We sell frames and parts from a catalogue to small workshops that build crop-spraying drones. They want a bare four-rotor frame for a 10 litre sprayer that folds to ride in a pickup.

1. Carry a tank, 11.2 kg full, with its own clamps for 18 mm round tube, and a 4 kg battery, 200 × 100 × 100 mm, held by 25 mm straps. Take-off mass is about 25 kg.
2. Take four motors of 147 N peak thrust and 1.1 kg each. Their mounts clamp on 35 mm round tube, with the rotor 45 mm beyond its end. Propellers reach 760 mm; neighbouring tips stay 200 mm apart.
3. Fold within 700 × 700 × 650 mm, without motors. One person does it in two minutes, without tools or unplugging.
4. With motors on, folded arms stay put when the frame lies on its side, and survive 4 g downward bumps. An arm's end takes a 100 N sideways push by hand.
5. Weigh at most 5.5 kg.
6. Stand on a footing at least 400 mm long and 500 mm wide. Landings bring twice the weight, and a quarter of that along the ground.
7. Distribute a 12-cell supply, 50.4 V full: 100 A in hover, 320 A for 10 s. Batteries use anti-spark plugs with 8 mm contacts, motor controllers XT90, pump and flight controller XT30. One plug cuts everything.
8. Take flight controllers drilled on 30.5 or 45 mm squares.
9. Work outdoors in sun, dust and spray drift.
10. Let a dealer change a broken arm or leg with hand tools.
11. 3,000 a year, at a works cost of at most €170, tooling included.

We have machining, moulding, sheet, tube and finishing departments, and an assembly floor. Outside suppliers cover castings, forgings, extrusions, composites, rubber, springs, electronics and standard parts.

# The design

## What the loads ask

Neighbouring rotors must stand 760 + 200 = 960 mm apart, so each needs at least 679 mm from the centre. I take 696 mm, which puts the tube's end at 651 mm.

- Thrust at the fold, 295 mm out: 147 N × 0.401 m = 59 N m.
- Thrust at the outer grip in the body, 126 mm out: 147 N × 0.570 m = 84 N m.
- Landing: 25 kg × 9.81 × 2 / 4 = 123 N up and 31 N along the skid, per leg.

## How the arms fold

| Option | Folded size | Verdict |
|---|---|---|
| Fixed arms | 945 mm square | Too wide |
| Sideways, 90° | At least 720 mm wide | Too wide |
| Up, 90° | 862 mm high | Too high |
| Down, 90° | Fits | An unlocked arm drops; the rotor hangs 105 mm above the floor |
| Sideways, 135° | 596 × 553 × 583 mm | Chosen |

At 135° each arm lies along one side of a square with the hinges at its corners. Neighbouring hinges are 295 × √2 = 417 mm apart and the moving tube reaches 356 mm, which leaves 61 mm for the next hinge. The pivot is upright, so an arm stays where it is left while the frame stands level.

## Locking against 59 N m

A clip at the side would leave thrust to the knuckle, whose bearing faces are 33 mm apart: 59 / 0.033 = 1.8 kN on plastic beside a 6 mm bolt. Instead the tube swings into a half shell on the fixed side. The moving half carries the rest of a 44 × 5.5 mm thread, and a sleeve runs over both. Its 5° cone draws the shell onto the tube 48 mm out, so the forces fall to 59 / 0.048 = 1.2 kN. When tight, the sleeve still has 3 mm to the lugs. It backs off 55 mm, partly on the thread and partly sliding.

At the cone the carbon tube carries 52 N m. Less its two pin holes it has a section modulus of 1,114 mm³: 47 MPa.

## Holding a folded arm

With the frame on its side, the motor pulls 1.1 × 9.81 × 0.401 = 4.3 N m, and the arm adds about 0.2. Four disc springs press two brass bushes on the knuckle with 1,340 N. At a friction of 0.3 and 6.3 mm mean radius, two faces give 5.1 N m, or 14 N at the tube's end. The pivot nut sets it. A bracket on the neighbouring hinge is meant to support the motor mount from below.

## Gripping the arm in the body

Plastic creeps under a tightened screw, so the body doesn't clamp the arm itself. A die-cast cradle and clamp grip it in two saddles 47 mm apart, and eight M4 screws run in the cradle's metal. Spigots pass the moment to the deck above and the body's floor below: 87 N m / 47 mm = 1.9 kN each way, over four spigots.

The inner arm is aluminium, 35 × 3 mm, at 84,000 / 2,225 = 38 MPa. Carbon with the outer tubes' 1.5 mm wall would save about 0.5 kg over four arms, but the cost aim rules it out, and the wall must hold eight tapped M3 holes. The outer tubes are carbon: they save 0.25 kg over aluminium of the same size. The deck is aluminium sheet for cost too.

## Legs that carry the tank

The tank's clamps fix the legs at 18 mm. They splay 22.5°, from 93 mm off centre at the body to 283 mm at the skid. Upright legs on the body's flanks would miss the 500 mm footing. At the seat's mouth a landing gives 123 N × 0.176 m = 21.6 N m, or 60 MPa in 18 × 2 mm tube. Two rungs a side tie the legs together; the upper pair carries the battery tray. There are 119 mm between tray and the lowest point of the body's cover.

## Pieces, materials and processes

At 3,000 frames, and 12,000 of most arm pieces, moulds pay for the shaped pieces; tube and sheet need only jigs and cutting files.

| Pieces | Material | Process and its demands |
|---|---|---|
| Body | PA6-GF30 | Moulded; four slides for the arm holes |
| Hinge socket, hinge leaf | PA6-GF30 | Moulded with slides; stub's seat milled, pivot drilled |
| Lock sleeve | PA6-GF30 | Moulded with a plain bore, which keeps the mould simple; thread turned |
| Leg seat, rungs, plug holder | PA6-GF30 | Moulded; leg seat's bore milled, holes drilled in a jig |
| Skid tee, arm catch, board cover | PA6-GF30 | Moulded |
| Canopy | ASA, for sunlight | Moulded |
| Root clamp, root cradle | Aluminium A380 | Die-cast with 1.5° draft; cradle tapped |
| Stub, leg, skid | 6061-T6 tube | Sawn, drilled, anodised |
| Deck, tray | 5052-H32, 2.5 mm | Laser-cut, anodised |
| Controller plate | Phenolic laminate, 3 mm | Routed |
| Distribution board | FR4 | Etched, soldered, varnished |
| Pivot bush | Brass C360 | Turned, knurled |
| Root collar, skid cap | EPDM | Pressed in a mould |
| Canopy gasket | Closed-cell foam | Die-cut |

Arm tubes, strap, springs, inserts, grommets, plug, terminals and screws are bought.

## Power and leads

The plug is rated 150 A, and 350 A for 10 s. It sits on a leg about 0.43 m above the ground, where it can be pulled from outside. Two 6 AWG leads run to 350 A posts on the board. In hover each sheds 100² × 1.3 mΩ = 13 W per metre; a 320 A burst warms them by 133 W/m × 10 s / 46 J/K per metre = 29 K.

Four XT90 outlets feed the motors and two fused XT30 outlets the rest. Motor leads run inside the arms and stay connected when these fold; the narrowest bore is 23.6 mm. Slit grommets close the arms' inner ends.

## Assembly and service

Inserts, cradles and collars go into the body first. The arms are built on the bench, pushed in to their stops, and closed with clamps, deck and sixteen screws. The board drops through the deck's window. Leg seats, landing gear, harness, cover and tray follow from below, then controller plate, gasket and canopy.

A broken outer arm comes off at its pivot bolt, once its motor leads are drawn. For a broken inner arm, canopy, clamp screws, deck and that arm's clamp come off too; then it pulls out of the body. To change a leg, the dealer takes off tank and tray, and the plug if it sits on that side, undoes the side's bolts at the seats and draws the side down; the leg then unbolts from its tee and rungs.

## Check against the brief

| Need | Verdict |
|---|---|
| Payload, 25 kg | Tank clamps and battery fit: met, with 18 mm legs, 119 mm above the tray for the battery's 100 mm, and 31 mm slots for its straps. Take-off mass: will pass 25 kg, since tank, battery, motors and frame come to 24.6 kg, which leaves only 0.4 kg for propellers, controllers, pump and pipework. Question to the buyer: may it take off heavier, or should the tank be filled less? |
| 147 N thrust | To be tested: tubes at 38 and 47 MPa; the cast saddles are estimated at 120 MPa against a yield of 160 |
| Motor mounts, propeller gap | Met: 35 mm tube; 984 − 760 = 224 mm |
| Folded size | 596 × 553 × 583 mm as drawn; to be checked at the fold's earlier end, which swings the tubes outward |
| Folding in two minutes, no tools | To be tested; about six turns a sleeve, then the strap |
| Arms stay folded on their side | Missed with motors on: their mounts strike the next hinge before the fold ends. The strap and the friction, 5.1 against 4.5 N m at an assumed coefficient, are to be tested |
| 4 g bumps | Missed: the bracket's tongue doesn't fit the motor mounts. Its height, reach and strength are to be worked out with the fold's end, then tested, as a longer reach bends it harder |
| 100 N sideways push | To be tested: the hinge's nylon neck is estimated at 89 MPa against 110 when damp |
| Mass | Met: 5.0 kg, or 5.1 kg with the strap |
| Footing | Met: at least 443 × 566 mm |
| Landing | To be tested: leg 60 MPa and skid 44 MPa from the upward load alone; the push along the ground and the plastic seats need a drop test |
| Supply, one plug | Met by ratings: plug 150 A for 100 A, and 350 A for 320 A; each XT90 90 A peak for 80 A. The board's heating is to be tested |
| Controller squares | Met: both patterns drilled |
| Sun, spray and dust | To be tested; the exposed nylon pieces need a UV-stabilised grade, which isn't chosen yet |
| Repair | Met: arms and legs are held by screws and nuts alone |
| €170 | Open: not costed, so pieces, tooling and assembly must be added up before release; the cost aim chose aluminium for stubs and deck |

Some weak spots remain. Nothing hooks a folded arm, so a level jolt above about 1.1 g can start it swinging. So a buckled polyester strap, 25 mm wide, 3 m long and about 0.12 kg, comes in the box. It goes round the outside of all four folded arms before the frame is lifted or driven. That takes about 2.0 m, and the rest allows for motor mounts; closing it counts in the two minutes. A folded rotor's axis lies only 29 mm from the next arm's axis, beside that hinge's open shell of 22 mm radius, so the customers' motor mounts need a trial fit there. With 7 mm between axis and shell, a mount at the arm's height will strike, so the fold must end sooner, at an angle worked out from common mounts that keeps the folded frame within 700 mm; at 122° it already measures 696 mm across the tubes' ends. The bracket's tongue lies about 3 mm below the tube, just beyond its end: a mount that is thinner there isn't supported, and a thicker one strikes the tongue. The tongue must sit lower, follow the mount outward when the fold ends sooner, and carry a pad that is set to the mount's height. The nose has vents and the canopy open screw wells, so the bay is splash-proof at most; hence the varnish and the drain holes. The motor outlets have no fuses, so a shorted motor lead draws on the battery until the plug is pulled. Whether a main fuse must go into the battery's lead is still to be settled with the buyer.

The model below leaves out the loose strap, and still lacks the earlier end of the fold and the lower, longer tongue with its pad. These two and the strap hold up release, until they have been tried with motors on.

design.py (build123d, millimetres) builds the pieces and their assembly, and ends with product, the parts list, where each made piece names the folder of its shop programs. Its other words: bodies: what moves as one, the first standing still; joins: how the copies of a body hold; joints: a tree, each at 0 in the pose drawn; after: joints that move first; holds_by: the pair that keeps a setting, or hand, or load; flexible: thin and springy; stops: copies that meet at the end of a range; cables: drawn only; order: each copy with the way it comes from, and how far; show: about six seconds of the product at work; comes_out: pulls right out; carries: the load of its use; yearly: how many are made in a year; spec: the ratings, loads, sizes and flows of such a product; tools: tool points with their payload. Part 1 of 2:

FILE: design.py
"""Folding four-arm frame for a 10 litre spraying drone, folded for transport."""

from functools import cache
from math import cos, hypot, radians, sin, tan

from build123d import *


DRAFT = 0.6  # ribs, bores and short walls of all mouldings
CLEAR_M3, CLEAR_M4 = 3.4, 4.5
INSERT_M3, INSERT_M4 = (4, 6), (5.6, 8.1)  # heat-set inserts: hole, length

# Layout. Body, canopy and plates have x toward the tail; body and canopy have z = 0 on the arms' axis.
ARM_HEIGHT = 506
HEADING = 45  # the body against the arms
ARM_ANGLES = [0, 90, 180, 270]
ARM_D = 35

# Canopy
NOSE, ARM_FACE, SHOULDER, WAIST = 149.5, 141.7, 75, (-11, 112)  # outline of the rim
RIM_Z, APRON_Z, APRON_FROM = 24, 3, -119  # the apron dips over the nose
CANOPY_WALL, CANOPY_LEAN, CANOPY_EDGE, CANOPY_CORNER, CREASE_R = 2.5, 6, 3.5, 5, 6
ROOF = [  # x, crown height, crease half width and height, ledge height
    (-165, 27, 99, 25, 19), (-135, 42, 96, 38, 31), (-105, 54, 92, 49, 38), (-70, 65, 87, 58, 40),
    (-35, 73, 81, 64, 41), (0, 77, 76, 67, 41), (35, 76, 71, 66, 40), (70, 70, 66, 62, 39),
    (100, 61, 60, 55, 38), (135, 46, 51, 43, 36), (165, 32, 43, 30, 26)]
FLANK_RUN = 42  # from the crease to the ledge
CANOPY_SCREWS = [(x, s * y, seat) for x, y, seat in [(-131, 43, 38), (-64, 110, 36), (64, 110, 36), (131, 43, 40)] for s in (1, -1)]
CANOPY_BOSS_D, CANOPY_POCKET_D = 8.8, 6
GASKET_T, GASKET_CORNER, GASKET_SQUEEZE, SEAL_RIB = 3, 1.5, 1, (4.9, 6.3)  # the rib stands over the middle of the body's rim

# Body
BODY_BOTTOM, BODY_KNEE, BODY_TOP = -32, -8, 27
BODY_INSET, BODY_WALL, BODY_DRAFT, BODY_CORNER = 4.1, 3, 1, 4.5  # the rim has 1.3 of play in the canopy's skirt
GASKET_INSET, GASKET_WIDTH = BODY_INSET, BODY_WALL
END_BEVEL, SIDE_BEVEL = 5, 8
FLOOR = BODY_BOTTOM + BODY_WALL
WALL_AT_ARM = ARM_FACE - BODY_INSET - BODY_TOP * tan(radians(BODY_DRAFT))
ARM_HOLE_D = 40
VENTS, VENT_PITCH, VENT_WIDTH, VENT_Z = 7, 7.8, 4, (-28, -10)
CHEEK, CHEEK_DEPTH = [(36, -9), (66, -9), (66, -34), (28, -34)], 0.8  # recess at the ends of the nose
SADDLES, CLAMP_BACK = (79, 126), 22  # where the stub is gripped; half the height of cradle and clamp
CLAMP_SCREWS = [(r, s * 23) for r in SADDLES for s in (1, -1)]
PAD_D, PAD_T, PAD_POCKET, SPIGOT_HOLE = 14.8, 3, 10.4, 7.3  # the pads under the cradles
BOSS_M3, BOSS_M4 = 8.4, 11.2
RIB, RIB_TOP, STRUT_TOP, NOSE_RIB_X, NOSE_RIB_Y = 2.2, -CLAMP_BACK - 0.5, -11, 112, 31
HATCH, HATCH_R = 62, 7
DRAIN_D, BODY_DRAIN_X, COVER_DRAIN_X = 3, 130, 24
BOARD_SCREWS = [(sx * 39, sy * 39) for sx in (1, -1) for sy in (1, -1)]
COLLAR_D, COLLAR_LENGTH, COLLAR_NECK, COLLAR_GRIP = 46, 10, 5, 0.8
COLLAR_FLUTES, COLLAR_FLUTE_D = 48, 1.6

# Inside the body
CAST_DRAFT, CLAMP_GAP, SADDLE_WALL, CLAMP_BOSS, CLAMP_RAIL = 1.5, 1, 6, 9.6, (2.6, 14)  # rail: thickness, depth
CLAMP_SIDE = CLAMP_SCREWS[0][1] + CLAMP_BOSS / 2  # the rails are flush with the bosses
CLAMP_WEB, CLAMP_WEB_LIP, CLAMP_WEB_HOLE, CLAMP_WEB_BLEND = 3, 4.5, 12, 1  # across the back: thickness, reach past the screws, drain, inside corners
SPIGOT_D, SPIGOT_DRAFT, STUB_KEY, STUB_STOP = 7, 2.5, (4.35, 2.5), (2.5, 12, -16)  # key: diameter, length; stop: thickness, width, top
PLATE_T, DECK_T = 3, 2.5
DECK_TOP = CLAMP_BACK + DECK_T
DECK_INSET, DECK_CORNER, DECK_WINDOW, DECK_WINDOW_CUT = 8, 6, 112, 20
CLAMP_SCREW, CRADLE_SCREW, SCREW_FLANGE = 35, 10, (9.4, 0.8)  # flanged M4 screws, tightened to 2 N m: lengths; flange: diameter, height
DECK_NUT_HOLE = 4.2
SPACERS, SPACER = [(sx * 68, sy * 22) for sx in (1, -1) for sy in (1, -1)], (7, 3.2, 12)
CONTROLLER_PLATE, CONTROLLER_HOLES, CONTROLLER_SLOT = (150, 70), (30.5, 45), (40, 10, 46)
BOARD, BOARD_CORNER, BOARD_T, BOARD_Z, BOARD_HOLE = 92, 6, 2, -19, 3.2
COVER_FLANGE, COVER_DISH, COVER_DEPTH, COVER_WALL, COVER_R, COVER_DRAFT = 90, 68, 20, 2.2, 10, 3.5
LEAD_D, LEAD_X, LEAD_Z = 8.4, (-15, 13), -40  # 6 AWG silicone wire, red and black
POST_D, POST_HEIGHT, POST_HOLE, POST_Y = 16, 12, 10.2, 16  # the leads' M8 terminals
EYE_WIDTH, EYE_T, EYE_BARREL, EYE_REACH = 15, 2.2, (8.5, 13), 25  # the leads' cable lugs
LEAD_BEND, LEAD_SWING, LEAD_RISE = (-16, -8), 20, (10, 14)  # where the leads turn toward the plug
GROMMET_HOLE, GROMMET_LIP = 11.5, 2
PUMP_PORT, PUMP_HOLE, PUMP_BORE = (-1, -14), 16, 12.5  # in the cover's floor; an XT30 plug is 11.5 across its corners

# Arm. Hinge pieces have x outward along the straight arm, and x = 0 beside the pivot.
HINGE_AT, PIVOT_Y, FOLD = 295, -25, 135
STUB_LENGTH, STUB_WALL, STUB_END = 216, 3, -6.5
TUBE_LENGTH, TUBE_BORE, TUBE_START = 350, 32, 6
TUBE_PINS, TUBE_PIN, TUBE_PIN_TOP, TUBE_HOLE = (20, 34, 48), (3, 4), 17.4, 3.2
MOTOR_SCREW, MOTOR_SCREW_OUT, ROTOR_AT = 343, 7, TUBE_START + TUBE_LENGTH + 45
RIVET_NUT = (5, 9)  # in the tube's wall, for that screw
SOCKET_R, SOCKET_BACK, SOCKET_LIP, SOCKET_FACE = 20, -59, (3, 0.5), -3.2
SOCKET_SCREWS, SOCKET_PAD, SOCKET_DISC = (-52, -25), (8, 20.6), (13, 21)  # pads: diameter, height
SOCKET_DOTS = (5, 1.4, 0.8)  # in the round pads: off centre, diameter, depth
SHELL_END, SHELL_TAPER_FROM, SHELL_TAPER, SHELL_EDGE, SHELL_R = 57, 48, tan(radians(5)), -6, 17.6
LUG_TOP, LUG_FRONT, LUG_BACK, LUG_END, LUG_RIB, LUG_POCKET = 23, 8, -16.5, -33, 1.5, 2.6
LUG_OUTLINE = [(LUG_FRONT, 6), (-4, 6), (-4, -1.5), (LUG_BACK, -8), (LUG_BACK, LUG_END), (LUG_FRONT, LUG_END)]
LUG_RIBS = [180, 150, 118, 90]
GRID_X, GRID_Z = [(-12.6, -9.7), (-8.2, -5.2)], [(0.8, 7.6), (9.2, 16)]
STOP_Y = -22  # the face of the ribbed wall, on which the leaf's heel ends the fold
BLOCK_X, BLOCK_Y, BLOCK_Z, BLOCK_POCKETS = (-3.7, 7.7), 23, 20.5, [(2.8, 7.6), (15.8, 18.6)]
CATCH_SCREW_Z, CATCH_T, CATCH_REACH, CATCH_DROP, CATCH_BLEND = 11.5, 5, 55, 26, 2.5
CATCH_RELIEF, CATCH_CORE = (7, 0.7), (6, 2)  # in its back: over the socket's gate mark, and into its corner
BUSH_D, BUSH_FLANGE, BUSH_LENGTH, BUSH_PRESS, PIVOT_BORE, PIVOT_CORE = 9, (15.6, 1.3), 5.5, 0.08, 6.1, 5.4
BUSH_SEAT = SHELL_R - (PIVOT_Y + BUSH_FLANGE[0] / 2) * tan(radians(DRAFT))  # the flanges lie inside the lugs
PIVOT_BOLT, PIVOT_WASHER = (6, 60, 18), (12, 6.4, 1.6)  # DIN 7984 screw: diameter, length, length of the thread
DISC, DISC_CONE = (18, 6.2, 0.8), 0.5
DISC_PRESSED = 0.75 * DISC_CONE  # the rest of the travel takes up the knuckle's swelling in damp and heat
KNUCKLE_R, KNUCKLE_FRONT, KNUCKLE_PLAY, KNUCKLE_END = 8, 8, 0.3, BUSH_SEAT - BUSH_FLANGE[1]
FRICTION_RING, LEAF_TOP = (5, 7.5), KNUCKLE_END - 0.3  # the leaf's top is flat, and a ring of these radii stands on each end of the knuckle
HEEL, HEEL_SLOT = [(-16, -27.5), (-16, STOP_Y), (-12, STOP_Y), (-1, STOP_Y - 1.5)], (5, -26, 3.5, 9)  # as the socket sees it when folded; slots: from x, from y, width, pitch
ROOT_FACE, ROOT_BORE, TONGUE_R, TONGUE_EDGE, TONGUE_END = -3, 27, 15.9, -4.3, 55  # tongue
TONGUE_BORE, TONGUE_RAMP = 23.6, (8, 14)
SECTOR_EDGE = SHELL_EDGE - 0.3
KNUCKLE_SLOT = ((1.2, 4.2), (-20, -11))  # cores out the web, and leaves the thicker wall where the folded stop pulls
NECK_BLEND, HEEL_BLEND = 16, 1.5  # from the knuckle into the web's back, where the socket follows it, and into the heel
# Lock thread: 44 x 5.5, right hand, 60 degrees, half on the socket and half on the leaf
PITCH, THREAD_R, THREAD_TIP, THREAD_ANGLE, THREAD_FIRST, THREAD_TURNS = 5.5, 22, 1.1, 60, 14, 6
GROOVE_R, GROOVE_TIP = THREAD_R + 0.3, 1.5  # the thread in the sleeve
SLEEVE_LOCKED, SLEEVE_TURNS = 11, 10  # its mouth when locked, 3 mm short of the lugs; turns from its resting place
SLEEVE_CONE = SHELL_TAPER_FROM - SLEEVE_LOCKED
SLEEVE_OUTSIDE = [(0, 24.6), (0.5, 25), (45.5, 24.4), (55.5, 22.2), (63.3, 22), (64, 21.4)]
SLEEVE_INSIDE = [(64, 17.7), (55, 17.8), (SLEEVE_CONE + 12, SOCKET_R - 12 * SHELL_TAPER), (SLEEVE_CONE, SOCKET_R), (SLEEVE_CONE, 20.3), (1, 20.7), (0, 21.5)]
SLEEVE_RELIEF, FLUTES, FLUTE_D, FLUTE_AT, FLUTE_FROM = (SLEEVE_CONE - 7.5, SLEEVE_CONE), 36, 2, 25.4, 3

# Landing gear. Its pieces have x along the skid, z up the leg and y inward.
TRACK, SKID_HEIGHT, SPLAY, LEG_X = 566, 15, 22.5, 66
LEG_D, LEG_LENGTH, SKID_D, SKID_LENGTH, GEAR_WALL = 18, 480, 20, 474, 2
LEG_START = SKID_D / 2
SEAT_AT = (ARM_HEIGHT + BODY_BOTTOM - SKID_HEIGHT) / cos(radians(SPLAY))
SEAT_Y = TRACK / 2 - SEAT_AT * sin(radians(SPLAY))
SEAT_D, SEAT_LENGTH, SEAT_FLANGE_T, SEAT_SLIT_LENGTH = 24.4, 36, 4, 20
SEAT_FLANGE = [(23, 20), (-23, 20), (-23, -9), (-12, -16), (12, -16), (23, -9)]
SEAT_SCREWS = [(s * 17, y) for s in (1, -1) for y in (13.5, -4.5)]
SEAT_BOLT_Z, SEAT_SIGHT_Z = -31, -19
SEAT_CROSS_Z, SEAT_PAD = -13.5, (8, 12.7)  # the bolt through seat and leg; its pads: width, height
EAR_HALF, EAR_REACH, EAR_BOLT_Y, EAR_SLIT = 4.8, 19.5, 15.5, 3
FIT = 0.05  # on the diameter, where a slit or glued bore is narrowest
SEAT_FIT, SEAT_STOCK = 0.2, 0.2  # closed seats: play on the diameter, and least stock for milling
RUNG_AT, TRAY_RUNG_AT = 142, 359
RUNG_COLLAR, RUNG_BEAM, RUNG_SLIT, RUNG_BOLT_X = (23.5, 23), (11, 18), 1.5, 50
RUNG_POCKETS, RUNG_POCKET = (-31, 0, 31), (29, 5.6)
FOOT_HALF, FOOT_T, FOOT_REACH, FOOT_TRAP = 6.6, 3.5, 32, 7.2
TEE_D, TEE_LENGTH, TEE_NECK_D, TEE_HEIGHT, TEE_BOLT_Z, TEE_PAD = 25, 36, 23.5, 26, 18, (8, 12.7)
CAP_OUTSIDE = [(0, 11.8), (33, 14), (33, 13.3), (34.5, 13.3), (34.5, 15), (45, 15), (45, 13.6), (46.5, 13.6), (46.5, 15), (52, 14.5), (56, 11)]
CAP_DEPTH, CAP_GRIP, CAP_GROOVES, CAP_GROOVE_D, CAP_GROOVE_DEPTH, CAP_GROOVE_LENGTH = 50, 0.4, 6, 5, 0.6, 46.8
TRAY_TOP, TRAY_T, TRAY_SCREW_Y = 333, 2.5, 125
TRAY_QUARTER = [(107.5, 104), (95.5, 116), (86, 116), (78, 133), (54, 133), (40, 116)]
TRAY_SLOTS = [(0, 46.5, 172, 9, 0), (0, 75, 172, 9, 0), (46, 13.5, 31, 3.5, 0), (46, 98.5, 31, 3.5, 0), (81, 0, 29, 9, 90)]  # x, y, length, width, angle
TRAY_HOLES = [(45, 0), (22.5, 0), (22.5, 22.5)]
FOOT_DROP = SKID_HEIGHT + TRAY_RUNG_AT * cos(radians(SPLAY)) - TRAY_TOP
FOOT_SCREW_Y = TRACK / 2 - TRAY_RUNG_AT * sin(radians(SPLAY)) - TRAY_SCREW_Y
HOLDER_AT, HOLDER_HEIGHT, HOLDER_WALL, HOLDER_X, HOLDER_BOLT_Z = 435, 37, 2.6, (-11, 22), 10
HOLDER_WEBS, HOLDER_GROOVES, HOLDER_SCREW_X = (7.5,), (2, 5.5, 9), 16
HOLDER_CHEEK, HOLDER_SEAM = (-12.2, 9), 3  # the flat face beside the plug's mouth: its x, its far edge; the seam in it
PLUG, PLUG_Y, PLUG_CAP, PLUG_POLE, PLUG_PIN_D = (14, 31), -25, 10, 6.5, 8

X, Y, Z = Vector(1, 0, 0), Vector(0, 1, 0), Vector(0, 0, 1)
ADD, CUT, COMMON = Mode.ADD, Mode.SUBTRACT, Mode.INTERSECT
LEVEL = Plane.XY.rotated((SPLAY, 0, 0))  # the horizontal, as a leg sees it
ARMS = [Rot(0, 0, angle - HEADING) for angle in ARM_ANGLES]  # the arms, as the body sees them
UNFOLD = Pos(0, PIVOT_Y, 0) * Rot(0, 0, FOLD) * Pos(0, -PIVOT_Y, 0)  # the socket, as the folded leaf sees it
AHEAD = Rot(0, 0, 180)  # the nose, as the body sees it
CHEEKS = [(ARMS[2], 1), (ARMS[3], -1)]


# Features that many pieces share

def slope(angle):
    return tan(radians(angle))


def peg(at, along, d, length, draft=0, mode=ADD):
    """A round boss or hole that narrows by its draft on the way."""
    with Locations(Plane(at, z_dir=along)):
        seat = (Align.CENTER, Align.CENTER, Align.MIN)
        if draft:
            Cone(d / 2, d / 2 - length * slope(draft), length, align=seat, mode=mode)
        else:
            Cylinder(d / 2, length, align=seat, mode=mode)


def shape(plane, points, corner=0):
    with BuildSketch(plane) as sketch:
        Polygon(*points, align=None)
        if corner:
            fillet(sketch.vertices(), corner)
    return sketch.sketch


def panel(plane, xs, ys, corner=0):
    (x0, x1), (y0, y1) = sorted(xs), sorted(ys)
    return shape(plane, [(x0, y0), (x1, y0), (x1, y1), (x0, y1)], corner)


def hexagon(z, across):
    with BuildSketch(Plane.XY.offset(z)) as sketch:
        RegularPolygon(across / 2, 6, major_radius=False)
    return sketch.sketch


def both(size):
    return -size, size


def rise(sketch, along, length, draft=DRAFT, mode=ADD):
    """A wall or pocket that narrows by its draft on the way, or widens by a negative one."""
    walls = []
    for face in sketch.faces():
        rim, way = face.outer_wire(), along
        if draft < 0:
            rim, way = rim.offset_2d(-length * slope(draft), Kind.INTERSECTION).translate(along * length), -along
        foot = Plane(Face(rim).center(), z_dir=Face(rim).normal_at())
        wall = extrude(Face(rim.moved(foot.location.inverse())), length, taper=abs(draft), mode=Mode.PRIVATE).solid()
        walls.append((wall if foot.z_dir.dot(way) > 0 else wall.mirror(Plane.XY)).moved(foot.location))
    add(walls, mode=mode)


def rib(a, b, thickness, z0, z1):
    way = (Vector(b) - Vector(a))
    foot = Plane((Vector(a).X, Vector(a).Y, z0), x_dir=way, z_dir=Z)
    rise(panel(foot, (0, way.length), both(thickness / 2)), Z, z1 - z0)


def drill(holes):
    """Holes that are cut after moulding or sawing: place, direction, diameter, depth, and the pitch of a tapped one."""
    for at, along, d, depth, *pitch in holes:
        peg(at, along, d, depth, mode=CUT)


def cored_seat(at, along, d, depth, mode=ADD):
    """What a core leaves of a seat that is milled to size: stock, draft and the lead-in."""
    peg(at, along, d - SEAT_STOCK, depth, DRAFT, mode)
    peg(at, along, d + 1.2, 1, 45, mode)


def turned(points, mode=ADD):
    """A profile of (x, radius), revolved about X."""
    revolve(shape(Plane.XY, points), Axis.X, mode=mode)


def on(place, *point):
    return (place * Pos(*point)).position


def outline(inset, ends=0, sides=0):
    """The ten-sided plan of body and canopy; nose and tail, or the flanks, may be drawn in further."""
    diagonal = ARM_FACE * 2 ** 0.5
    half = [(NOSE, diagonal - NOSE), (SHOULDER, diagonal - SHOULDER), WAIST, (-SHOULDER, diagonal - SHOULDER), (-NOSE, diagonal - NOSE)]
    corners = half + [(x, -y) for x, y in reversed(half)]
    lines = []
    for (x0, y0), (x1, y1), more in zip(corners, corners[1:] + corners[:1], [0, sides, sides, 0, ends] * 2):
        length = hypot(x1 - x0, y1 - y0)
        nx, ny = (y1 - y0) / length, (x0 - x1) / length
        lines.append((nx, ny, nx * x0 + ny * y0 - inset - more))
    return [((c * e - b * f) / (a * e - b * d), (a * f - c * d) / (a * e - b * d)) for (a, b, c), (d, e, f) in zip(lines[-1:] + lines, lines)]


def plan(z, inset, ends=0, sides=0, corner=0):
    return shape(Plane.XY.offset(z), outline(inset, ends, sides), corner)


# Canopy

def roof_section(x, crown, crease_y, crease_z, ledge, under):
    crown, crease_y, crease_z, ledge = crown - under, crease_y - under / 3, crease_z - under, ledge - under
    edge = crease_y + 2.4 * FLANK_RUN
    with BuildSketch(Plane.YZ.offset(x)) as section:
        with BuildLine():
            ThreePointArc((-crease_y, crease_z), (0, crown), (crease_y, crease_z))
            for s in (1, -1):
                Bezier((s * crease_y, crease_z), (s * (crease_y + FLANK_RUN * 0.6), ledge - 1), (s * (crease_y + FLANK_RUN * 0.5), ledge - 1), (s * edge, ledge - 2))
            Polyline((edge, ledge - 2), (edge, -10), (-edge, -10), (-edge, ledge - 2))
        make_face()
        fillet(section.vertices().group_by(Axis.Y)[-1], CREASE_R - under)
    return section.sketch


@cache
def hood(under=0):
    """The canopy's outer body, or what lies so far under its skin."""
    with BuildPart() as part:
        loft([roof_section(*row, under * 1.08) for row in ROOF])
        rise(plan(0, under - RIM_Z * slope(CANOPY_LEAN)), Z, 90, CANOPY_LEAN, COMMON)
        fillet([e for e in part.edges().filter_by(GeomType.LINE) if abs(e.tangent_at().Z) > 0.9], CANOPY_CORNER - under)
        skirt = [f for f in part.faces() if abs(f.normal_at().Z) < 0.2]
        fillet([e for f in skirt for e in f.edges() if e.bounding_box().min.Z > 15], max(CANOPY_EDGE - under, 1.2))
    return part.part


def below_rim(reach=250):
    nose = -NOSE - (RIM_Z - APRON_Z) * slope(CANOPY_LEAN) + 2 * CANOPY_WALL
    with BuildPart() as part:
        side = [(-reach, APRON_Z), (nose, APRON_Z), (APRON_FROM, RIM_Z), (reach, RIM_Z), (reach, -reach), (-reach, -reach)]
        extrude(shape(Plane.XZ, side), reach, both=True)
    return part.part


def make_canopy():
    with BuildPart() as bosses:
        for x, y, seat in CANOPY_SCREWS:
            peg((x, y, DECK_TOP), Z, CANOPY_BOSS_D, 30, -DRAFT)
        add(hood(CANOPY_WALL / 2), mode=COMMON)
    with BuildPart() as seal:  # the rib that squeezes the gasket
        edge = Plane.XY.offset(BODY_TOP + GASKET_T - GASKET_SQUEEZE)
        rise(shape(edge, outline(SEAL_RIB[0]), CANOPY_CORNER - 1), Z, 30, -DRAFT)
        rise(shape(edge, outline(SEAL_RIB[1]), CANOPY_CORNER - 2), Z, 30, DRAFT, CUT)
        add(hood(CANOPY_WALL / 2), mode=COMMON)
    with BuildPart() as part:
        add(hood())
        add(hood(CANOPY_WALL), mode=CUT)
        add(below_rim(), mode=CUT)
        add([bosses.part, seal.part])
        for x, y, seat in CANOPY_SCREWS:
            peg((x, y, seat), Z, CANOPY_POCKET_D, 15, -1, CUT)
            peg((x, y, seat), -Z, CLEAR_M3, 20, -DRAFT, CUT)
    return part.part


def make_canopy_gasket():
    # Self-adhesive closed-cell EPDM foam on the body's rim, drawn before it is squeezed by a third
    with BuildPart() as part:
        extrude(shape(Plane.XY, outline(GASKET_INSET), GASKET_CORNER + GASKET_WIDTH), GASKET_T)
        extrude(shape(Plane.XY, outline(GASKET_INSET + GASKET_WIDTH), GASKET_CORNER), GASKET_T, mode=CUT)
    return part.part


# Body

@cache
def tub(under=0):
    """The body's outer form, or what lies so far under its skin."""
    def level(z, bevel):
        return plan(z, BODY_INSET + under + (BODY_TOP - z) * slope(BODY_DRAFT), END_BEVEL * bevel, SIDE_BEVEL * bevel, BODY_CORNER - under)
    with BuildPart() as part:
        loft([level(BODY_BOTTOM + under, 1 - under / (BODY_KNEE - BODY_BOTTOM)), level(BODY_KNEE, 0), level(BODY_TOP + under, 0)], ruled=True)
    return part.part


def seat_inserts():
    return [(x + dx, s * (SEAT_Y - dy)) for x in both(LEG_X) for s in (1, -1) for dx, dy in SEAT_SCREWS]


def vent_parting():
    """The plane from the vents' outer sill to their inner top edge, where the mould's halves meet."""
    sill, top = (Vector(NOSE - BODY_INSET - (BODY_TOP - z) * slope(BODY_DRAFT) - END_BEVEL * (BODY_KNEE - z) / (BODY_KNEE - BODY_BOTTOM), 0, z) for z in VENT_Z)
    return Plane(sill, x_dir=Y, z_dir=Y.cross(top - X * BODY_WALL - sill))


def vents():
    halves = []
    for z, way, keep in zip(VENT_Z, (Z, -Z), (Keep.TOP, Keep.BOTTOM)):
        with BuildPart() as half:
            with BuildSketch(Plane.XY.offset(z)) as slots:
                with Locations((vent_parting().origin.X, 0)), GridLocations(0, VENT_PITCH, 1, VENTS):
                    Rectangle(4 * BODY_WALL, VENT_WIDTH)
            rise(slots.sketch, way, VENT_Z[1] - VENT_Z[0])
            split(bisect_by=vent_parting(), keep=keep)
        halves.append(half.part)
    return halves


def make_body():
    root, (r0, t) = FLOOR - 0.5, CLAMP_SCREWS[0]
    well = on(ARMS[0], r0, t, 0).X
    with BuildPart() as bed:  # for one cradle
        for r in SADDLES:
            rib((r, -t), (r, t), RIB, root, RIB_TOP)
        for y in both(t):
            rib((r0, y), (SADDLES[1], y), RIB, root, RIB_TOP)
            rib((SADDLES[1], y), (ARM_FACE, y), PAD_D - 6, root, RIB_TOP)
        rib((r0, t), (t, r0), RIB, root, RIB_TOP)
        with Locations(*CLAMP_SCREWS):
            peg((0, 0, root), Z, PAD_D, -CLAMP_BACK - root, DRAFT)
    with BuildPart() as struts:
        for s in (1, -1):
            rib((WAIST[0], s * well), (WAIST[0], s * WAIST[1]), RIB, root, STRUT_TOP)
            for y in both(NOSE_RIB_Y):
                rib((s * well, y), (s * NOSE, y), RIB, root, STRUT_TOP)
            rib((s * NOSE_RIB_X, -NOSE_RIB_Y), (s * NOSE_RIB_X, NOSE_RIB_Y), RIB, root, STRUT_TOP - 1)
        with Locations(*BOARD_SCREWS):
            peg((0, 0, root), Z, BOSS_M3, BOARD_Z - root, DRAFT)
        with Locations(*seat_inserts()):
            peg((0, 0, root), Z, BOSS_M4, RIB_TOP - root, DRAFT)
    with BuildPart() as inside:
        add([arm * bed.part for arm in ARMS] + [struts.part])
        add(tub(BODY_WALL / 2), mode=COMMON)
    with BuildPart() as arm_holes:
        peg((WALL_AT_ARM - 2 * BODY_WALL, 0, 0), X, ARM_HOLE_D - 0.1, 3 * BODY_WALL, -DRAFT)
        for x, y in CLAMP_SCREWS:
            peg((x, y, -CLAMP_BACK - PAD_T), Z, SPIGOT_HOLE - 0.1, PAD_T, -1)
            peg((x, y, -CLAMP_BACK - PAD_T), -Z, PAD_POCKET, -CLAMP_BACK - BODY_BOTTOM, -DRAFT)
    with BuildPart() as openings:
        rise(panel(Plane.XY.offset(FLOOR + 1), both(HATCH / 2), both(HATCH / 2), HATCH_R), -Z, BODY_WALL + 2, 2)
        with Locations(*BOARD_SCREWS):
            peg((0, 0, BODY_BOTTOM), Z, INSERT_M3[0], BOARD_Z - BODY_BOTTOM)
        with Locations(*seat_inserts()):
            peg((0, 0, BODY_BOTTOM), Z, INSERT_M4[0], RIB_TOP - BODY_BOTTOM)
        for x in both(BODY_DRAIN_X):
            peg((x, 0, BODY_BOTTOM), Z, DRAIN_D, BODY_WALL, -DRAFT)
    with BuildPart() as part:
        add(tub())
        add(tub(BODY_WALL), mode=CUT)
        add([arm * cheek(side) for arm, side in CHEEKS], mode=CUT)
        add(inside.part)
        add([arm * arm_holes.part for arm in ARMS] + [openings.part], mode=CUT)
        for half in vents():
            add(AHEAD * half, mode=CUT)
    return part.part


def cheek(side):
    """The shallow recess in an arm's wall, next to the nose."""
    with BuildPart() as part:
        floor = Plane((WALL_AT_ARM - CHEEK_DEPTH, 0, 0), x_dir=Y, z_dir=(1, 0, -slope(BODY_DRAFT)))
        rise(shape(floor, [(side * y, z) for y, z in CHEEK]), X, 2, -5)
    return part.part


def make_root_collar():
    # x = 0 on the body's wall; the bore is tight on the stub and the neck in the wall
    bore, neck, r, end = (ARM_D - COLLAR_GRIP) / 2, (ARM_HOLE_D + COLLAR_GRIP / 2) / 2, COLLAR_D / 2, COLLAR_LENGTH
    with BuildPart() as part:
        turned([(-COLLAR_NECK, bore), (-COLLAR_NECK, neck - 0.8), (1 - COLLAR_NECK, neck), (0, neck), (0, r), (end, r - 0.3), (end, r - 3), (end - 2, r - 3.3), (end - 2, bore + 0.6), (end - 3, bore)])
        fillet(part.edges().filter_by(GeomType.CIRCLE).group_by(Axis.X)[-1], 1)
        for k in range(COLLAR_FLUTES):
            peg(on(Rot(360 * (k + 0.5) / COLLAR_FLUTES, 0, 0), 1, r + 0.2, 0), X, COLLAR_FLUTE_D, end, -DRAFT, CUT)
    return part.part


@cache
def clamp_half(spigot):
    """Two saddles between two rails, under a web, above the stub. Its spigots stand in the deck or the body, and hand them the arm's moment."""
    (r0, t), (r1, _) = CLAMP_SCREWS[0], CLAMP_SCREWS[-1]
    back, depth, flank = Plane.XY.offset(CLAMP_BACK), CLAMP_BACK - CLAMP_GAP / 2, 3 * CAST_DRAFT
    with BuildPart() as part:
        rise(panel(back, (r0 - CLAMP_WEB_LIP, r1 + CLAMP_WEB_LIP), both(t + CLAMP_WEB_LIP), CLAMP_WEB_LIP), -Z, CLAMP_WEB, CAST_DRAFT)
        peg(((r0 + r1) / 2, 0, CLAMP_BACK), -Z, CLAMP_WEB_HOLE, CLAMP_WEB, -flank, CUT)
        for r in SADDLES:
            rise(panel(back, (r - SADDLE_WALL / 2, r + SADDLE_WALL / 2), both(t)), -Z, depth, CAST_DRAFT)
        for s in (1, -1):
            rise(panel(back, (r0, r1), (s * CLAMP_SIDE, s * (CLAMP_SIDE - CLAMP_RAIL[0]))), -Z, CLAMP_RAIL[1], CAST_DRAFT)
        with Locations(*CLAMP_SCREWS):
            peg((0, 0, CLAMP_BACK), -Z, CLAMP_BOSS, depth, CAST_DRAFT)
            peg((0, 0, CLAMP_BACK), Z, SPIGOT_D, spigot, SPIGOT_DRAFT)
        near, floor, far = part.faces().filter_by(Plane.XY).filter_by_position(Axis.Z, CLAMP_BACK - CLAMP_WEB - 0.1, CLAMP_BACK - 0.1).sort_by(Axis.X)
        fillet(floor.outer_wire().edges() + [near.edges().sort_by(Axis.X)[-1], far.edges().sort_by(Axis.X)[0]], CLAMP_WEB_BLEND)
        with BuildSketch(Plane.YZ) as seat:  # its flanks open toward the split
            y, z, mouth = ARM_D / 2 * cos(radians(flank)), ARM_D / 2 * sin(radians(flank)), ARM_D / 2 / cos(radians(flank))
            with BuildLine():
                ThreePointArc((y, z), (0, ARM_D / 2), (-y, z))
                Polyline((-y, z), (-mouth, 0), (mouth, 0), (y, z))
            make_face()
        extrude(seat.sketch, ARM_FACE, mode=CUT)
    return part.part


def make_root_clamp():
    # x = 0 on the body's centre. Its key stands in a hole of the stub
    with BuildPart() as part:
        add(clamp_half(DECK_T - 0.3))
        peg((SADDLES[0], 0, ARM_D / 2 + 0.2), -Z, STUB_KEY[0], STUB_KEY[1] + 0.2, SPIGOT_DRAFT)
        with Locations(*CLAMP_SCREWS):
            for way, length in ((Z, DECK_TOP - CLAMP_BACK / 2), (-Z, CLAMP_BACK / 2)):
                peg((0, 0, CLAMP_BACK / 2), way, CLEAR_M4 - 0.1, length, -CAST_DRAFT, CUT)
    return part.part


CRADLE_HOLES = [((r, t, z), way, 4, 11, 0.7) for r, t in CLAMP_SCREWS for z, way in ((-CLAMP_GAP / 2, -Z), (-CLAMP_BACK - PAD_T, Z))]


def make_root_cradle(holes=CRADLE_HOLES):
    # Tapped for the clamp's screws above and the body's below, so that no plastic lies under a tightened screw. The stub ends at its stop
    (thick, width, top), middle = STUB_STOP, -(CLAMP_BACK + PAD_T) / 2
    back, face = Plane.XY.offset(-CLAMP_BACK), HINGE_AT + STUB_END - STUB_LENGTH - 0.1
    r0, t0 = CLAMP_SCREWS[0]
    apron = [(r0, t0), (r0 - SADDLE_WALL / 2, t0), (face - thick, width / 2)]  # the web runs out to the stop without a notch
    with BuildPart() as part:
        add(clamp_half(PAD_T).mirror(Plane.XY))
        rise(panel(back, (face - thick, face), both(width / 2)), Z, top + CLAMP_BACK, SPIGOT_DRAFT)
        rise(shape(back, apron + [(x, -y) for x, y in reversed(apron)]), Z, CLAMP_WEB, SPIGOT_DRAFT)
        with Locations(*CLAMP_SCREWS):
            for way in (Z, -Z):
                peg((0, 0, middle), way, 2.6, -middle, -CAST_DRAFT, CUT)
        drill(holes)
        if holes:
            drill([((r, t, 0), -Z, 3.3, CLAMP_BACK + PAD_T) for r, t in CLAMP_SCREWS])
    return part.part


def deck_nuts():
    return [(x, y) for x, y, _ in CANOPY_SCREWS] + SPACERS


def make_deck():
    a, b = DECK_WINDOW / 2, DECK_WINDOW / 2 - DECK_WINDOW_CUT
    with BuildPart() as part:
        extrude(shape(Plane.XY, outline(DECK_INSET), DECK_CORNER), DECK_T)
        extrude(shape(Plane.XY, [(a, b), (b, a), (-b, a), (-a, b), (-a, -b), (-b, -a), (b, -a), (a, -b)], DECK_CORNER), DECK_T, mode=CUT)
        with Locations(*[on(arm, r, t, 0) for arm in ARMS for r, t in CLAMP_SCREWS]):
            Hole(SPIGOT_HOLE / 2)
        with Locations(*deck_nuts()):
            Hole(DECK_NUT_HOLE / 2)
    return part.part


def controller_holes():
    return {CLEAR_M3: SPACERS + [(sx * a / 2, sy * a / 2) for a in CONTROLLER_HOLES for sx in (1, -1) for sy in (1, -1)]}


def make_controller_plate():
    # Holes for flight controllers on 30.5 and 45 mm squares, slots for their leads
    length, width, x = CONTROLLER_SLOT
    with BuildPart() as part:
        with BuildSketch():
            RectangleRounded(*CONTROLLER_PLATE, DECK_CORNER)
            with Locations((x, 0), (-x, 0)):
                SlotOverall(length, width, rotation=90, mode=CUT)
        extrude(amount=PLATE_T)
        with Locations(*controller_holes()[CLEAR_M3]):
            Hole(CLEAR_M3 / 2)
    return part.part


def make_distribution_board():
    with BuildPart() as part:
        with BuildSketch():
            RectangleRounded(BOARD, BOARD, BOARD_CORNER)
            with Locations(*BOARD_SCREWS):
                Circle(BOARD_HOLE / 2, mode=CUT)
            with Locations(*[(x, POST_Y) for x in LEAD_X]):
                Circle(POST_HOLE / 2, mode=CUT)
        extrude(amount=BOARD_T)
    return part.part


def lead_notch(x, y):
    z, r = LEAD_Z - BODY_BOTTOM, GROMMET_HOLE / 2
    mouth = r + (1 - z) * slope(3)
    with BuildSketch(Plane.XZ.offset(-y)) as notch:
        with BuildLine():
            ThreePointArc((x - r, z), (x, z - r), (x + r, z))
            Polyline((x + r, z), (x + mouth, 1), (x - mouth, 1), (x - r, z))
        make_face()
    return notch.sketch


def make_board_cover():
    # z = 0 on the body's underside. The notches take the finished battery harness, and the port the leads of pump and tank
    a, inner = COVER_DISH / 2, COVER_DISH / 2 - COVER_WALL
    with BuildPart() as part:
        rise(panel(Plane.XY, both(COVER_FLANGE / 2), both(COVER_FLANGE / 2), BOARD_CORNER), -Z, COVER_WALL, 2)
        rise(panel(Plane.XY, (LEAD_X[0] - GROMMET_HOLE, LEAD_X[1] + GROMMET_HOLE), (1 - a, -COVER_FLANGE)), -Z, COVER_WALL, -2, CUT)
        rise(panel(Plane.XY, both(a), both(a), COVER_R), -Z, COVER_DEPTH, COVER_DRAFT)
        fillet(part.edges().group_by(Axis.Z)[0], COVER_WALL + 0.5)
        rise(panel(Plane.XY, both(inner), both(inner), COVER_R - COVER_WALL), -Z, COVER_DEPTH - COVER_WALL, COVER_DRAFT, CUT)
        fillet(part.faces().filter_by(Plane.XY).sort_by(Axis.Z)[1].edges(), 0.8)
        with Locations(*BOARD_SCREWS):
            Hole(CLEAR_M3 / 2)
        for x in LEAD_X:
            extrude(lead_notch(x, 2 - inner), 6, mode=CUT)
        peg((*PUMP_PORT, -COVER_DEPTH), Z, PUMP_HOLE, COVER_WALL, -DRAFT, CUT)
        for x in both(COVER_DRAIN_X):
            peg((x, 0, -COVER_DEPTH), Z, DRAIN_D, COVER_WALL, -DRAFT, CUT)
    return part.part


# Arm

STUB_SEAT = ((SOCKET_BACK, 0, 0), X, ARM_D + SEAT_FIT, STUB_END - SOCKET_BACK)
SOCKET_HOLES = [(x, way) for x in SOCKET_SCREWS for way in (Z, Y, -Z, -Y)]
STUB_HOLES = [(X * x + way * ARM_D / 2, -way, 3, STUB_WALL + 2, 0.5) for x, way in SOCKET_HOLES] + [((SADDLES[0] - HINGE_AT, 0, ARM_D / 2), -Z, CLEAR_M4, STUB_WALL + 2)]
LEAF_HOLES = [((0, PIVOT_Y, LEAF_TOP), -Z, PIVOT_BORE, 2 * LEAF_TOP + 3)]


def make_stub():
    # Open at both ends for the motor's cables
    with BuildPart() as part:
        with BuildSketch(Plane.YZ.offset(STUB_END - STUB_LENGTH)):
            Circle(ARM_D / 2)
            Circle(ARM_D / 2 - STUB_WALL, mode=CUT)
        extrude(amount=STUB_LENGTH)
        drill(STUB_HOLES)
    return part.part


@cache
def thread_arc(degrees, radius, tip):
    """So much of a turn of the lock thread, about Z."""
    root = SOCKET_R - 0.5
    half = tip / 2 + (radius - root) * slope(THREAD_ANGLE / 2)
    with BuildPart() as part:
        with BuildLine() as path:
            Helix(PITCH, PITCH * degrees / 360, radius)
        sweep(shape(Plane.XZ, [(root, -half), (radius, -tip / 2), (radius, tip / 2), (root, half)]), path.line, is_frenet=True)
    return part.part


def thread(start, degrees, turns, radius=THREAD_R, tip=THREAD_TIP, first=THREAD_FIRST, mode=ADD):
    """One arc at each lead along X, from the angle start, which counts from Y toward Z."""
    for k in turns:
        begin = Plane((first + PITCH * (k + start / 360), 0, 0), x_dir=(0, cos(radians(start)), sin(radians(start))), z_dir=X)
        add(begin * thread_arc(degrees, radius, tip), mode=mode)


def shell_profile(start, inner):
    tip = SHELL_END - 0.1
    return [(start, inner), (start, SOCKET_R), (SHELL_TAPER_FROM, SOCKET_R), (tip, SOCKET_R - (tip - SHELL_TAPER_FROM) * SHELL_TAPER), (SHELL_END, inner)]


def tube_way(start):
    """The room that the tube sweeps as it swings into the shell."""
    mouth = SHELL_R + 40 * slope(DRAFT)
    with BuildSketch(Plane.YZ.offset(start)) as way:
        with BuildLine():
            ThreePointArc((0, -SHELL_R), (SHELL_R, 0), (0, SHELL_R))
            Polyline((0, SHELL_R), (-40, mouth), (-40, -mouth), (0, -SHELL_R))
        make_face()
    return way.sketch


def lug_sketch(z, pockets=False):
    with BuildSketch(Plane.XY.offset(z)) as lug:
        Polygon(*LUG_OUTLINE, align=None)
        ends = lug.vertices().group_by(Axis.Y)[0].sort_by(Axis.X)
        fillet(ends[1], LUG_FRONT - 0.1)
        fillet(lug.vertices().group_by(Axis.X)[0], 3)
        if pockets:
            offset(amount=-LUG_RIB, kind=Kind.INTERSECTION)
            with Locations((0, PIVOT_Y)):
                Circle(LUG_FRONT - LUG_RIB + 0.3, mode=CUT)
                for angle in LUG_RIBS:
                    with Locations((2 if angle == 90 else 0, 0)):
                        Rectangle(40, LUG_RIB, rotation=angle, align=(Align.MIN, Align.CENTER), mode=CUT)
            for amount in both(LUG_RIB / 3):  # rounds the pockets' corners
                offset(amount=amount)
    return lug.sketch


def socket_core():
    """The stub's seat as moulded, and the cables' way through its shoulder."""
    with BuildPart() as part:
        cored_seat(*STUB_SEAT)
        peg((STUB_END, 0, 0), X, ARM_D - 2 * STUB_WALL, SOCKET_FACE + 0.5 - STUB_END, 1)
    return part.part


def make_hinge_socket(holes=(STUB_SEAT,)):
    lip, proud = SOCKET_LIP
    with BuildPart() as shell:
        turned(shell_profile(LUG_FRONT - 1, SHELL_R - 1))
        thread(-115, 230, range(THREAD_TURNS))
        split(bisect_by=Plane((0, SHELL_EDGE, 0), z_dir=Y))
    with BuildPart() as lugs:
        for s in (1, -1):
            rise(lug_sketch(s * (SHELL_R - 1)), s * Z, LUG_TOP - SHELL_R + 1, 1)
            rise(lug_sketch(s * LUG_TOP, pockets=True), -s * Z, LUG_POCKET, 0, CUT)
        extrude(tube_way(LUG_BACK - 1), SHELL_END, mode=CUT)
    with BuildPart() as frame:  # the ribbed wall behind the knuckle, and the block that carries the catch
        rise(panel(Plane.XZ.offset(7), (LUG_BACK + 0.8, SOCKET_FACE + 1), both(SHELL_R + 1)), -Y, -STOP_Y - 6.5)
        rise(panel(Plane.XZ, BLOCK_X, both(BLOCK_Z)), Y, BLOCK_Y)
        for s in (1, -1):
            for z0, z1 in GRID_Z:
                for xs in GRID_X:
                    rise(panel(Plane.XZ.offset(-PIVOT_Y), xs, (s * z0, s * z1)), Y, 16, mode=CUT)
            for z0, z1 in BLOCK_POCKETS:
                rise(panel(Plane.XZ.offset(-BLOCK_Y), (BLOCK_X[0] + 2.2, BLOCK_X[1] - 2.2), (s * z0, s * z1)), -Y, 13, mode=CUT)
    with BuildPart() as part:
        turned([(SOCKET_BACK, 0), (SOCKET_BACK, SOCKET_R + proud), (SOCKET_BACK + lip, SOCKET_R + proud), (SOCKET_BACK + lip + proud, SOCKET_R), (LUG_FRONT - 1, SOCKET_R), (LUG_FRONT - 1, 0)])
        add([shell.part, frame.part, lugs.part])
        for x, way in SOCKET_HOLES:
            peg((x, 0, 0), way, *SOCKET_PAD)
        for s in (1, -1):
            peg((sum(SOCKET_SCREWS) / 2, 0, 0), s * Z, *SOCKET_DISC)
            for y in both(SOCKET_DOTS[0]):
                peg((sum(SOCKET_SCREWS) / 2, y, s * SOCKET_DISC[1]), -s * Z, *SOCKET_DOTS[1:], 5, CUT)
        add(swing_room(), mode=CUT)
        add(socket_core(), mode=CUT)
        drill(holes)
        for x, way in SOCKET_HOLES:
            peg((x, 0, 0), way, CLEAR_M3, LUG_TOP, mode=CUT)
        peg((0, PIVOT_Y, -LUG_TOP), Z, BUSH_D, 2 * LUG_TOP, mode=CUT)
        for z in both(CATCH_SCREW_Z):
            peg((sum(BLOCK_X) / 2, BLOCK_Y, z), -Y, INSERT_M3[0], INSERT_M3[1] + 0.6, mode=CUT)
    return part.part


def blend_neck(sketch):
    """Rounds the corner where the knuckle's circle meets the arm's root."""
    fillet(sketch.vertices().sort_by_distance((ROOT_FACE, PIVOT_Y + KNUCKLE_R, 0))[0], NECK_BLEND)


def swing_room():
    with BuildPart() as part:
        with BuildSketch() as room:
            Polygon((SOCKET_FACE, SOCKET_R), (SOCKET_FACE - (SOCKET_R - LUG_END) * slope(DRAFT), LUG_END), (SHELL_END + 1, LUG_END), (SHELL_END + 1, SOCKET_R), align=None)
            with Locations((0, PIVOT_Y)):
                Circle(KNUCKLE_R + KNUCKLE_PLAY)
            blend_neck(room)
        extrude(amount=LUG_TOP, both=True)
        lean = STOP_Y - LUG_TOP * slope(DRAFT)  # the stop follows the heel's draft
        extrude(shape(Plane.YZ.offset(LUG_BACK), [(STOP_Y, 0), (lean, LUG_TOP), (LUG_END, LUG_TOP), (LUG_END, -LUG_TOP), (lean, -LUG_TOP)]), -LUG_BACK, dir=X)
        extrude(tube_way(LUG_BACK), 2 * SHELL_END, mode=COMMON)
    return part.part


def leaf_mouth():
    """The root's bore, and the ramp up to the tongue's."""
    (x0, x1), r = TONGUE_RAMP, ROOT_BORE / 2
    with BuildPart() as part:
        turned([(ROOT_FACE - 1, 0), (ROOT_FACE - 1, r + slope(DRAFT)), (x0, r - (x0 - ROOT_FACE) * slope(DRAFT)), (x1, TONGUE_BORE / 2), (x1, 0)])
    return part.part


def heel_slots():
    x, y, width, pitch = HEEL_SLOT
    with BuildPart() as part:
        for z in (-pitch, 0, pitch):
            rise(panel(Plane.YZ.offset(x), (y, y - 16), (z - width / 2, z + width / 2)), X, 10, -1)
    return part.part


def make_hinge_leaf(holes=LEAF_HOLES):
    seat, (inner, outer), step = (ARM_D + FIT) / 2, FRICTION_RING, KNUCKLE_END - LEAF_TOP
    with BuildPart() as sector:  # bedded on the tube in epoxy
        turned(shell_profile(KNUCKLE_FRONT - 1, seat - 1))
        thread(100, 160, range(-1, THREAD_TURNS - 1))
        edge = [(SECTOR_EDGE - 1.5 + LEAF_TOP * slope(2), 0), (SECTOR_EDGE - 1.5, LEAF_TOP), (-30, LEAF_TOP)]
        extrude(shape(Plane.YZ, edge + [(y, -z) for y, z in edge[:0:-1]]), SHELL_END + 1, mode=COMMON)
    with BuildPart() as tongue:  # glued into the tube
        turned([(ROOT_FACE + 1, 0), (ROOT_FACE + 1, TONGUE_R), (TONGUE_END - 1, TONGUE_R), (TONGUE_END, TONGUE_R - 0.6), (TONGUE_END, 0)])
        split(bisect_by=Plane((TUBE_START, TONGUE_EDGE, 0), z_dir=(-slope(DRAFT), 1, 0)))
        for x in TUBE_PINS:  # blind, so that the bore stays smooth for the motor's cables
            for s in (1, -1):
                peg((x, 0, s * (TUBE_PIN_TOP - TUBE_PIN[1])), s * Z, TUBE_HOLE - 0.1, TUBE_PIN[1], -DRAFT, CUT)
    with BuildPart() as ring:
        turned([(ROOT_FACE, 0), (ROOT_FACE, ARM_D / 2 - 1), (ROOT_FACE + 1, ARM_D / 2), (TUBE_START - 0.1, ARM_D / 2), (TUBE_START, TONGUE_R), (TUBE_START, 0)])
    heel = [tuple(on(UNFOLD, x, y, 0))[:2] for x, y in HEEL]
    back, front = ROOT_FACE + 0.2, SECTOR_EDGE - 1.6
    web = [(back, heel[-1][1]), (back, front), (KNUCKLE_FRONT, front), (KNUCKLE_FRONT, PIVOT_Y + 1), *heel]
    with BuildPart() as knuckle:
        with BuildSketch() as section:
            Polygon(*reversed(web), align=None)
            with Locations((0, PIVOT_Y)):
                Circle(KNUCKLE_R)
            blend_neck(section)
            fillet(section.vertices().sort_by_distance((0, PIVOT_Y - KNUCKLE_R, 0))[0], HEEL_BLEND)
        for s in (1, -1):
            rise(section.sketch, s * Z, LEAF_TOP)
            peg((0, PIVOT_Y, s * LEAF_TOP), s * Z, 2 * (outer + step), step, 45)
            peg((0, PIVOT_Y, s * LEAF_TOP), s * Z, 2 * (inner - step), step, -45, CUT)
            rise(panel(Plane.XY, *KNUCKLE_SLOT, 1), s * Z, LUG_TOP, -DRAFT, CUT)
        add(heel_slots(), mode=CUT)
    with BuildPart() as outside:
        add([sector.part, knuckle.part])
        peg((TUBE_START, 0, 0), X, 2 * seat, SHELL_END, -DRAFT, CUT)
    with BuildPart() as part:
        add([outside.part, ring.part, tongue.part])
        add(leaf_mouth(), mode=CUT)
        peg((TONGUE_RAMP[1], 0, 0), X, TONGUE_BORE, SHELL_END, -DRAFT, CUT)
        for way in (Z, -Z):
            peg((0, PIVOT_Y, 0), way, PIVOT_CORE, LUG_TOP, -DRAFT, CUT)
        drill(holes)
    return part.part


@cache
def sleeve_blank():
    with BuildPart() as part:
        turned(SLEEVE_OUTSIDE + SLEEVE_INSIDE)
        for k in range(FLUTES):
            peg(on(Rot(360 * (k + 0.5) / FLUTES, 0, 0), FLUTE_FROM, FLUTE_AT, 0), X, FLUTE_D, 50, -DRAFT, CUT)
    return part.part


def make_lock_sleeve():
    # x = 0 at its mouth; the cone behind the thread draws shell and sector onto the tube
    with BuildPart() as part:
        add(sleeve_blank())
        peg((SLEEVE_RELIEF[0], 0, 0), X, 2 * (GROOVE_R + 0.1), SLEEVE_RELIEF[1] - SLEEVE_RELIEF[0], mode=CUT)
        for start in (90, 270):
            thread(start, 180, range(-2, THREAD_TURNS - 1), GROOVE_R, GROOVE_TIP, THREAD_FIRST - SLEEVE_LOCKED, CUT)
    return part.part


def make_arm_tube():
    # The outer end takes a motor clamp for 35 mm tube
    with BuildPart() as part:
        with BuildSketch(Plane.YZ.offset(TUBE_START)):
            Circle(ARM_D / 2)
            Circle(TUBE_BORE / 2, mode=CUT)
        extrude(amount=TUBE_LENGTH)
        for x in TUBE_PINS:
            peg((x, 0, -ARM_D), Z, TUBE_HOLE, 2 * ARM_D, mode=CUT)
        peg((MOTOR_SCREW, 0, 0), -Z, RIVET_NUT[0], ARM_D, mode=CUT)
    return part.part

def make_pivot_bush():
    # Its shank is knurled, and stands 0.3 proud of the lug; its flange is the knuckle's friction face
    r, (flange, thick) = (BUSH_D + BUSH_PRESS) / 2, BUSH_FLANGE
    with BuildPart() as part:
        profile = [(PIVOT_BORE / 2, thick), (flange / 2 - 0.3, thick), (flange / 2, thick - 0.3), (flange / 2, 0), (r, 0), (r, 0.4 - BUSH_LENGTH), (r - 0.4, -BUSH_LENGTH), (PIVOT_BORE / 2, -BUSH_LENGTH)]
        revolve(shape(Plane.XZ, profile), Axis.Z)
    return part.part


def catch_core():
    x, z, (width, height) = sum(BLOCK_X) / 2, CATCH_T / 2 + 0.5 - CATCH_DROP, CATCH_CORE
    with BuildPart() as part:
        rise(panel(Plane.XZ.offset(-BLOCK_Y), (x - width / 2, x + width / 2), (z - height / 2, z + height / 2), 0.8), Y, CATCH_T, 2)
    return part.part


def make_arm_catch():
    # The neighbouring arm's motor mount, which the buyer fits, lies on its tongue when folded
    back = Plane.XZ.offset(-BLOCK_Y)
    with BuildPart() as part:
        rise(panel(back, BLOCK_X, (-CATCH_DROP, BLOCK_Z - 0.3), 1), Y, CATCH_T)
        rise(panel(back.offset(-1), (BLOCK_X[0] + 0.1, BLOCK_X[1] - 0.1), (0.1 - CATCH_DROP, CATCH_T + 0.5 - CATCH_DROP), 1), Y, CATCH_REACH - BLOCK_Y - 1)
        chamfer(part.edges().group_by(Axis.Y)[-1], 0.5)
        y, z = BLOCK_Y + CATCH_T, CATCH_T + 0.4 - CATCH_DROP
        blend = [(y - 1, z - 1), (y + CATCH_BLEND + 1, z - 1), (y - 1, z + CATCH_BLEND + 1)]
        extrude(shape(Plane.YZ.offset(BLOCK_X[0] + 1.2), blend), BLOCK_X[1] - BLOCK_X[0] - 2.4, dir=X)
        rise(panel(back, both(CATCH_DROP), both(CATCH_RELIEF[0] / 2)), Y, CATCH_RELIEF[1], 20, CUT)
        add(catch_core(), mode=CUT)
        for z in both(CATCH_SCREW_Z):
            peg((sum(BLOCK_X) / 2, BLOCK_Y, z), Y, CLEAR_M3, CATCH_T, mode=CUT)
    return part.part


# Landing gear

LEG_HOLES = [((0, -LEG_D / 2, TEE_BOLT_Z), Y, CLEAR_M3, LEG_D + 2), ((-LEG_D / 2, 0, SEAT_AT + SEAT_CROSS_Z), X, CLEAR_M3, LEG_D + 2)]
SKID_HOLES = [((x, -SKID_D / 2, 0), Y, CLEAR_M3, SKID_D + 2) for x in both(LEG_X)]
LEG_END = LEG_START + LEG_LENGTH - SEAT_AT
LEG_SEAT = ((0, 0, -SEAT_LENGTH), Z, LEG_D + SEAT_FIT, SEAT_LENGTH + LEG_END)
SEAT_HOLES = [
    *[(LEVEL.from_local_coords((x, y, 0)), -LEVEL.z_dir, CLEAR_M4, SEAT_FLANGE_T + 2) for x, y in SEAT_SCREWS],
    ((-EAR_HALF - 0.1, EAR_BOLT_Y, SEAT_BOLT_Z), X, CLEAR_M3, 2 * EAR_HALF + 2),
    ((-SEAT_PAD[1] - 0.1, 0, SEAT_CROSS_Z), X, CLEAR_M3, 2 * SEAT_PAD[1] + 2), ((0, -SEAT_D / 2, SEAT_SIGHT_Z), Y, 2.5, 5)]
RUNG_HOLES = [((x, -RUNG_BEAM[0] / 2, 0), Y, CLEAR_M3, RUNG_BEAM[0] + 2) for x in both(RUNG_BOLT_X)]
TRAY_RUNG_HOLES = RUNG_HOLES + [(LEVEL.from_local_coords((x, FOOT_SCREW_Y, -FOOT_DROP)), LEVEL.z_dir, CLEAR_M4, FOOT_T + 2) for x in both(LEG_X)]
HOLDER_HOLES = [
    *[((-EAR_HALF - 0.1, EAR_BOLT_Y, z), X, CLEAR_M3, 2 * EAR_HALF + 2) for z in both(HOLDER_BOLT_Z)],
    ((HOLDER_SCREW_X, PLUG_Y, -HOLDER_HEIGHT / 2), Z, CLEAR_M3, HOLDER_WALL + 2)]


def make_leg():
    with BuildPart() as part:
        with BuildSketch(Plane.XY.offset(LEG_START)):
            Circle(LEG_D / 2)
            Circle(LEG_D / 2 - GEAR_WALL, mode=CUT)
        extrude(amount=LEG_LENGTH)
        drill(LEG_HOLES)
    return part.part


def make_skid():
    with BuildPart() as part:
        with BuildSketch(Plane.YZ):
            Circle(SKID_D / 2)
            Circle(SKID_D / 2 - GEAR_WALL, mode=CUT)
        extrude(amount=SKID_LENGTH / 2, both=True)
        drill(SKID_HOLES)
    return part.part


def tee_bore(way):
    """The bore that opens that way, with its lead-in."""
    d, length = (LEG_D + SEAT_FIT - LEG_START * slope(DRAFT), TEE_HEIGHT) if way == Z else (SKID_D + SEAT_FIT, TEE_LENGTH / 2)
    with BuildPart() as part:
        peg((0, 0, 0), way, d, length, -DRAFT)
        peg(way * length, -way, d + 1.5, 1, 45)
    return part.part


def make_skid_tee():
    with BuildPart() as part:
        peg((-TEE_LENGTH / 2, 0, 0), X, TEE_D, TEE_LENGTH)
        peg((0, 0, 0), Z, TEE_NECK_D, TEE_HEIGHT)
        for s in (1, -1):
            with BuildSketch(Plane.XZ) as pad, Locations((0, TEE_BOLT_Z / 2)):
                SlotCenterToCenter(TEE_BOLT_Z, TEE_PAD[0], rotation=90)
            rise(pad.sketch, s * Y, TEE_PAD[1], 1)
        for way in (X, -X, Z):
            add(tee_bore(way), mode=CUT)
        for z in (0, TEE_BOLT_Z):
            peg((0, -TEE_D, z), Y, CLEAR_M3, 2 * TEE_D, mode=CUT)
    return part.part


def make_skid_cap():
    # x = 0 at its mouth; the bore is tight on the skid
    bore = (SKID_D - CAP_GRIP) / 2
    with BuildPart() as part:
        turned(CAP_OUTSIDE + [(CAP_OUTSIDE[-1][0], 0), (CAP_DEPTH, 0), (CAP_DEPTH, bore), (1, bore), (0, bore + 0.5)])
        for k in range(CAP_GROOVES):
            turn = Rot(360 * (k + 0.5) / CAP_GROOVES, 0, 0)
            (x0, r0), (x1, r1) = CAP_OUTSIDE[:2]
            peg(on(turn, x0 - 1, r0 + CAP_GROOVE_D / 2 - CAP_GROOVE_DEPTH, 0), on(turn, x1 - x0, r1 - r0, 0), CAP_GROOVE_D, CAP_GROOVE_LENGTH, mode=CUT)
    return part.part


def make_leg_seat(holes=(LEG_SEAT, *SEAT_HOLES)):
    # The origin is where the leg's axis meets the body's underside
    flange = [(x, y * cos(radians(SPLAY)) + SEAT_FLANGE_T * sin(radians(SPLAY)) / 2) for x, y in SEAT_FLANGE]
    with BuildPart() as part:
        rise(shape(Plane.XY.offset(10), flange, 4), -Z, 25)
        split(bisect_by=LEVEL.offset(-SEAT_FLANGE_T))
        peg((0, 0, 6), -Z, SEAT_D, SEAT_LENGTH + 6, DRAFT)
        rise(panel(Plane.XY.offset(10), both(EAR_HALF + (10 - SEAT_BOLT_Z) * slope(DRAFT)), (0, EAR_REACH)), -Z, SEAT_LENGTH + 10)
        rise(panel(Plane.XY.offset(10), both(SEAT_PAD[1] + (10 - SEAT_CROSS_Z) * slope(DRAFT)), both(SEAT_PAD[0] / 2)), -Z, 10 - SEAT_CROSS_Z + SEAT_PAD[0] / 2)
        split(bisect_by=LEVEL, keep=Keep.BOTTOM)
        cored_seat(*LEG_SEAT, CUT)
        peg((0, 0, LEG_END), Z, LEG_D - 2 * GEAR_WALL, 20, -DRAFT, CUT)
        mouth = Plane.XY.offset(-SEAT_LENGTH)
        rise(panel(mouth, both(EAR_SLIT / 2), (0, EAR_REACH + 2)), Z, SEAT_SLIT_LENGTH, mode=CUT)
        rise(panel(mouth, both(EAR_SLIT / 2), (SEAT_D / 2 - 0.3, EAR_REACH + 2)), Z, SEAT_LENGTH + 1, mode=CUT)
        drill(holes)
    return part.part


def leg_bore(x, height):
    for way in (Z, -Z):
        peg((x, 0, 0), way, LEG_D + FIT, height / 2, -DRAFT, CUT)
        peg(Vector(x, 0, 0) + way * height / 2, -way, LEG_D + 1.3, 1, 45, CUT)


def foot_trap(x, wider=0):
    """The pocket between a foot's gussets, which holds its nut."""
    with BuildPart() as part:
        rise(panel(Plane.XY.offset(-RUNG_COLLAR[1] / 2), (x - FOOT_TRAP / 2 - wider, x + FOOT_TRAP / 2 + wider), (RUNG_COLLAR[0] / 2 + 0.4 - wider, FOOT_REACH + 2)), Z, RUNG_COLLAR[1] + 1, -DRAFT)
        split(bisect_by=LEVEL.offset(FOOT_T - FOOT_DROP - wider))
    return part.part
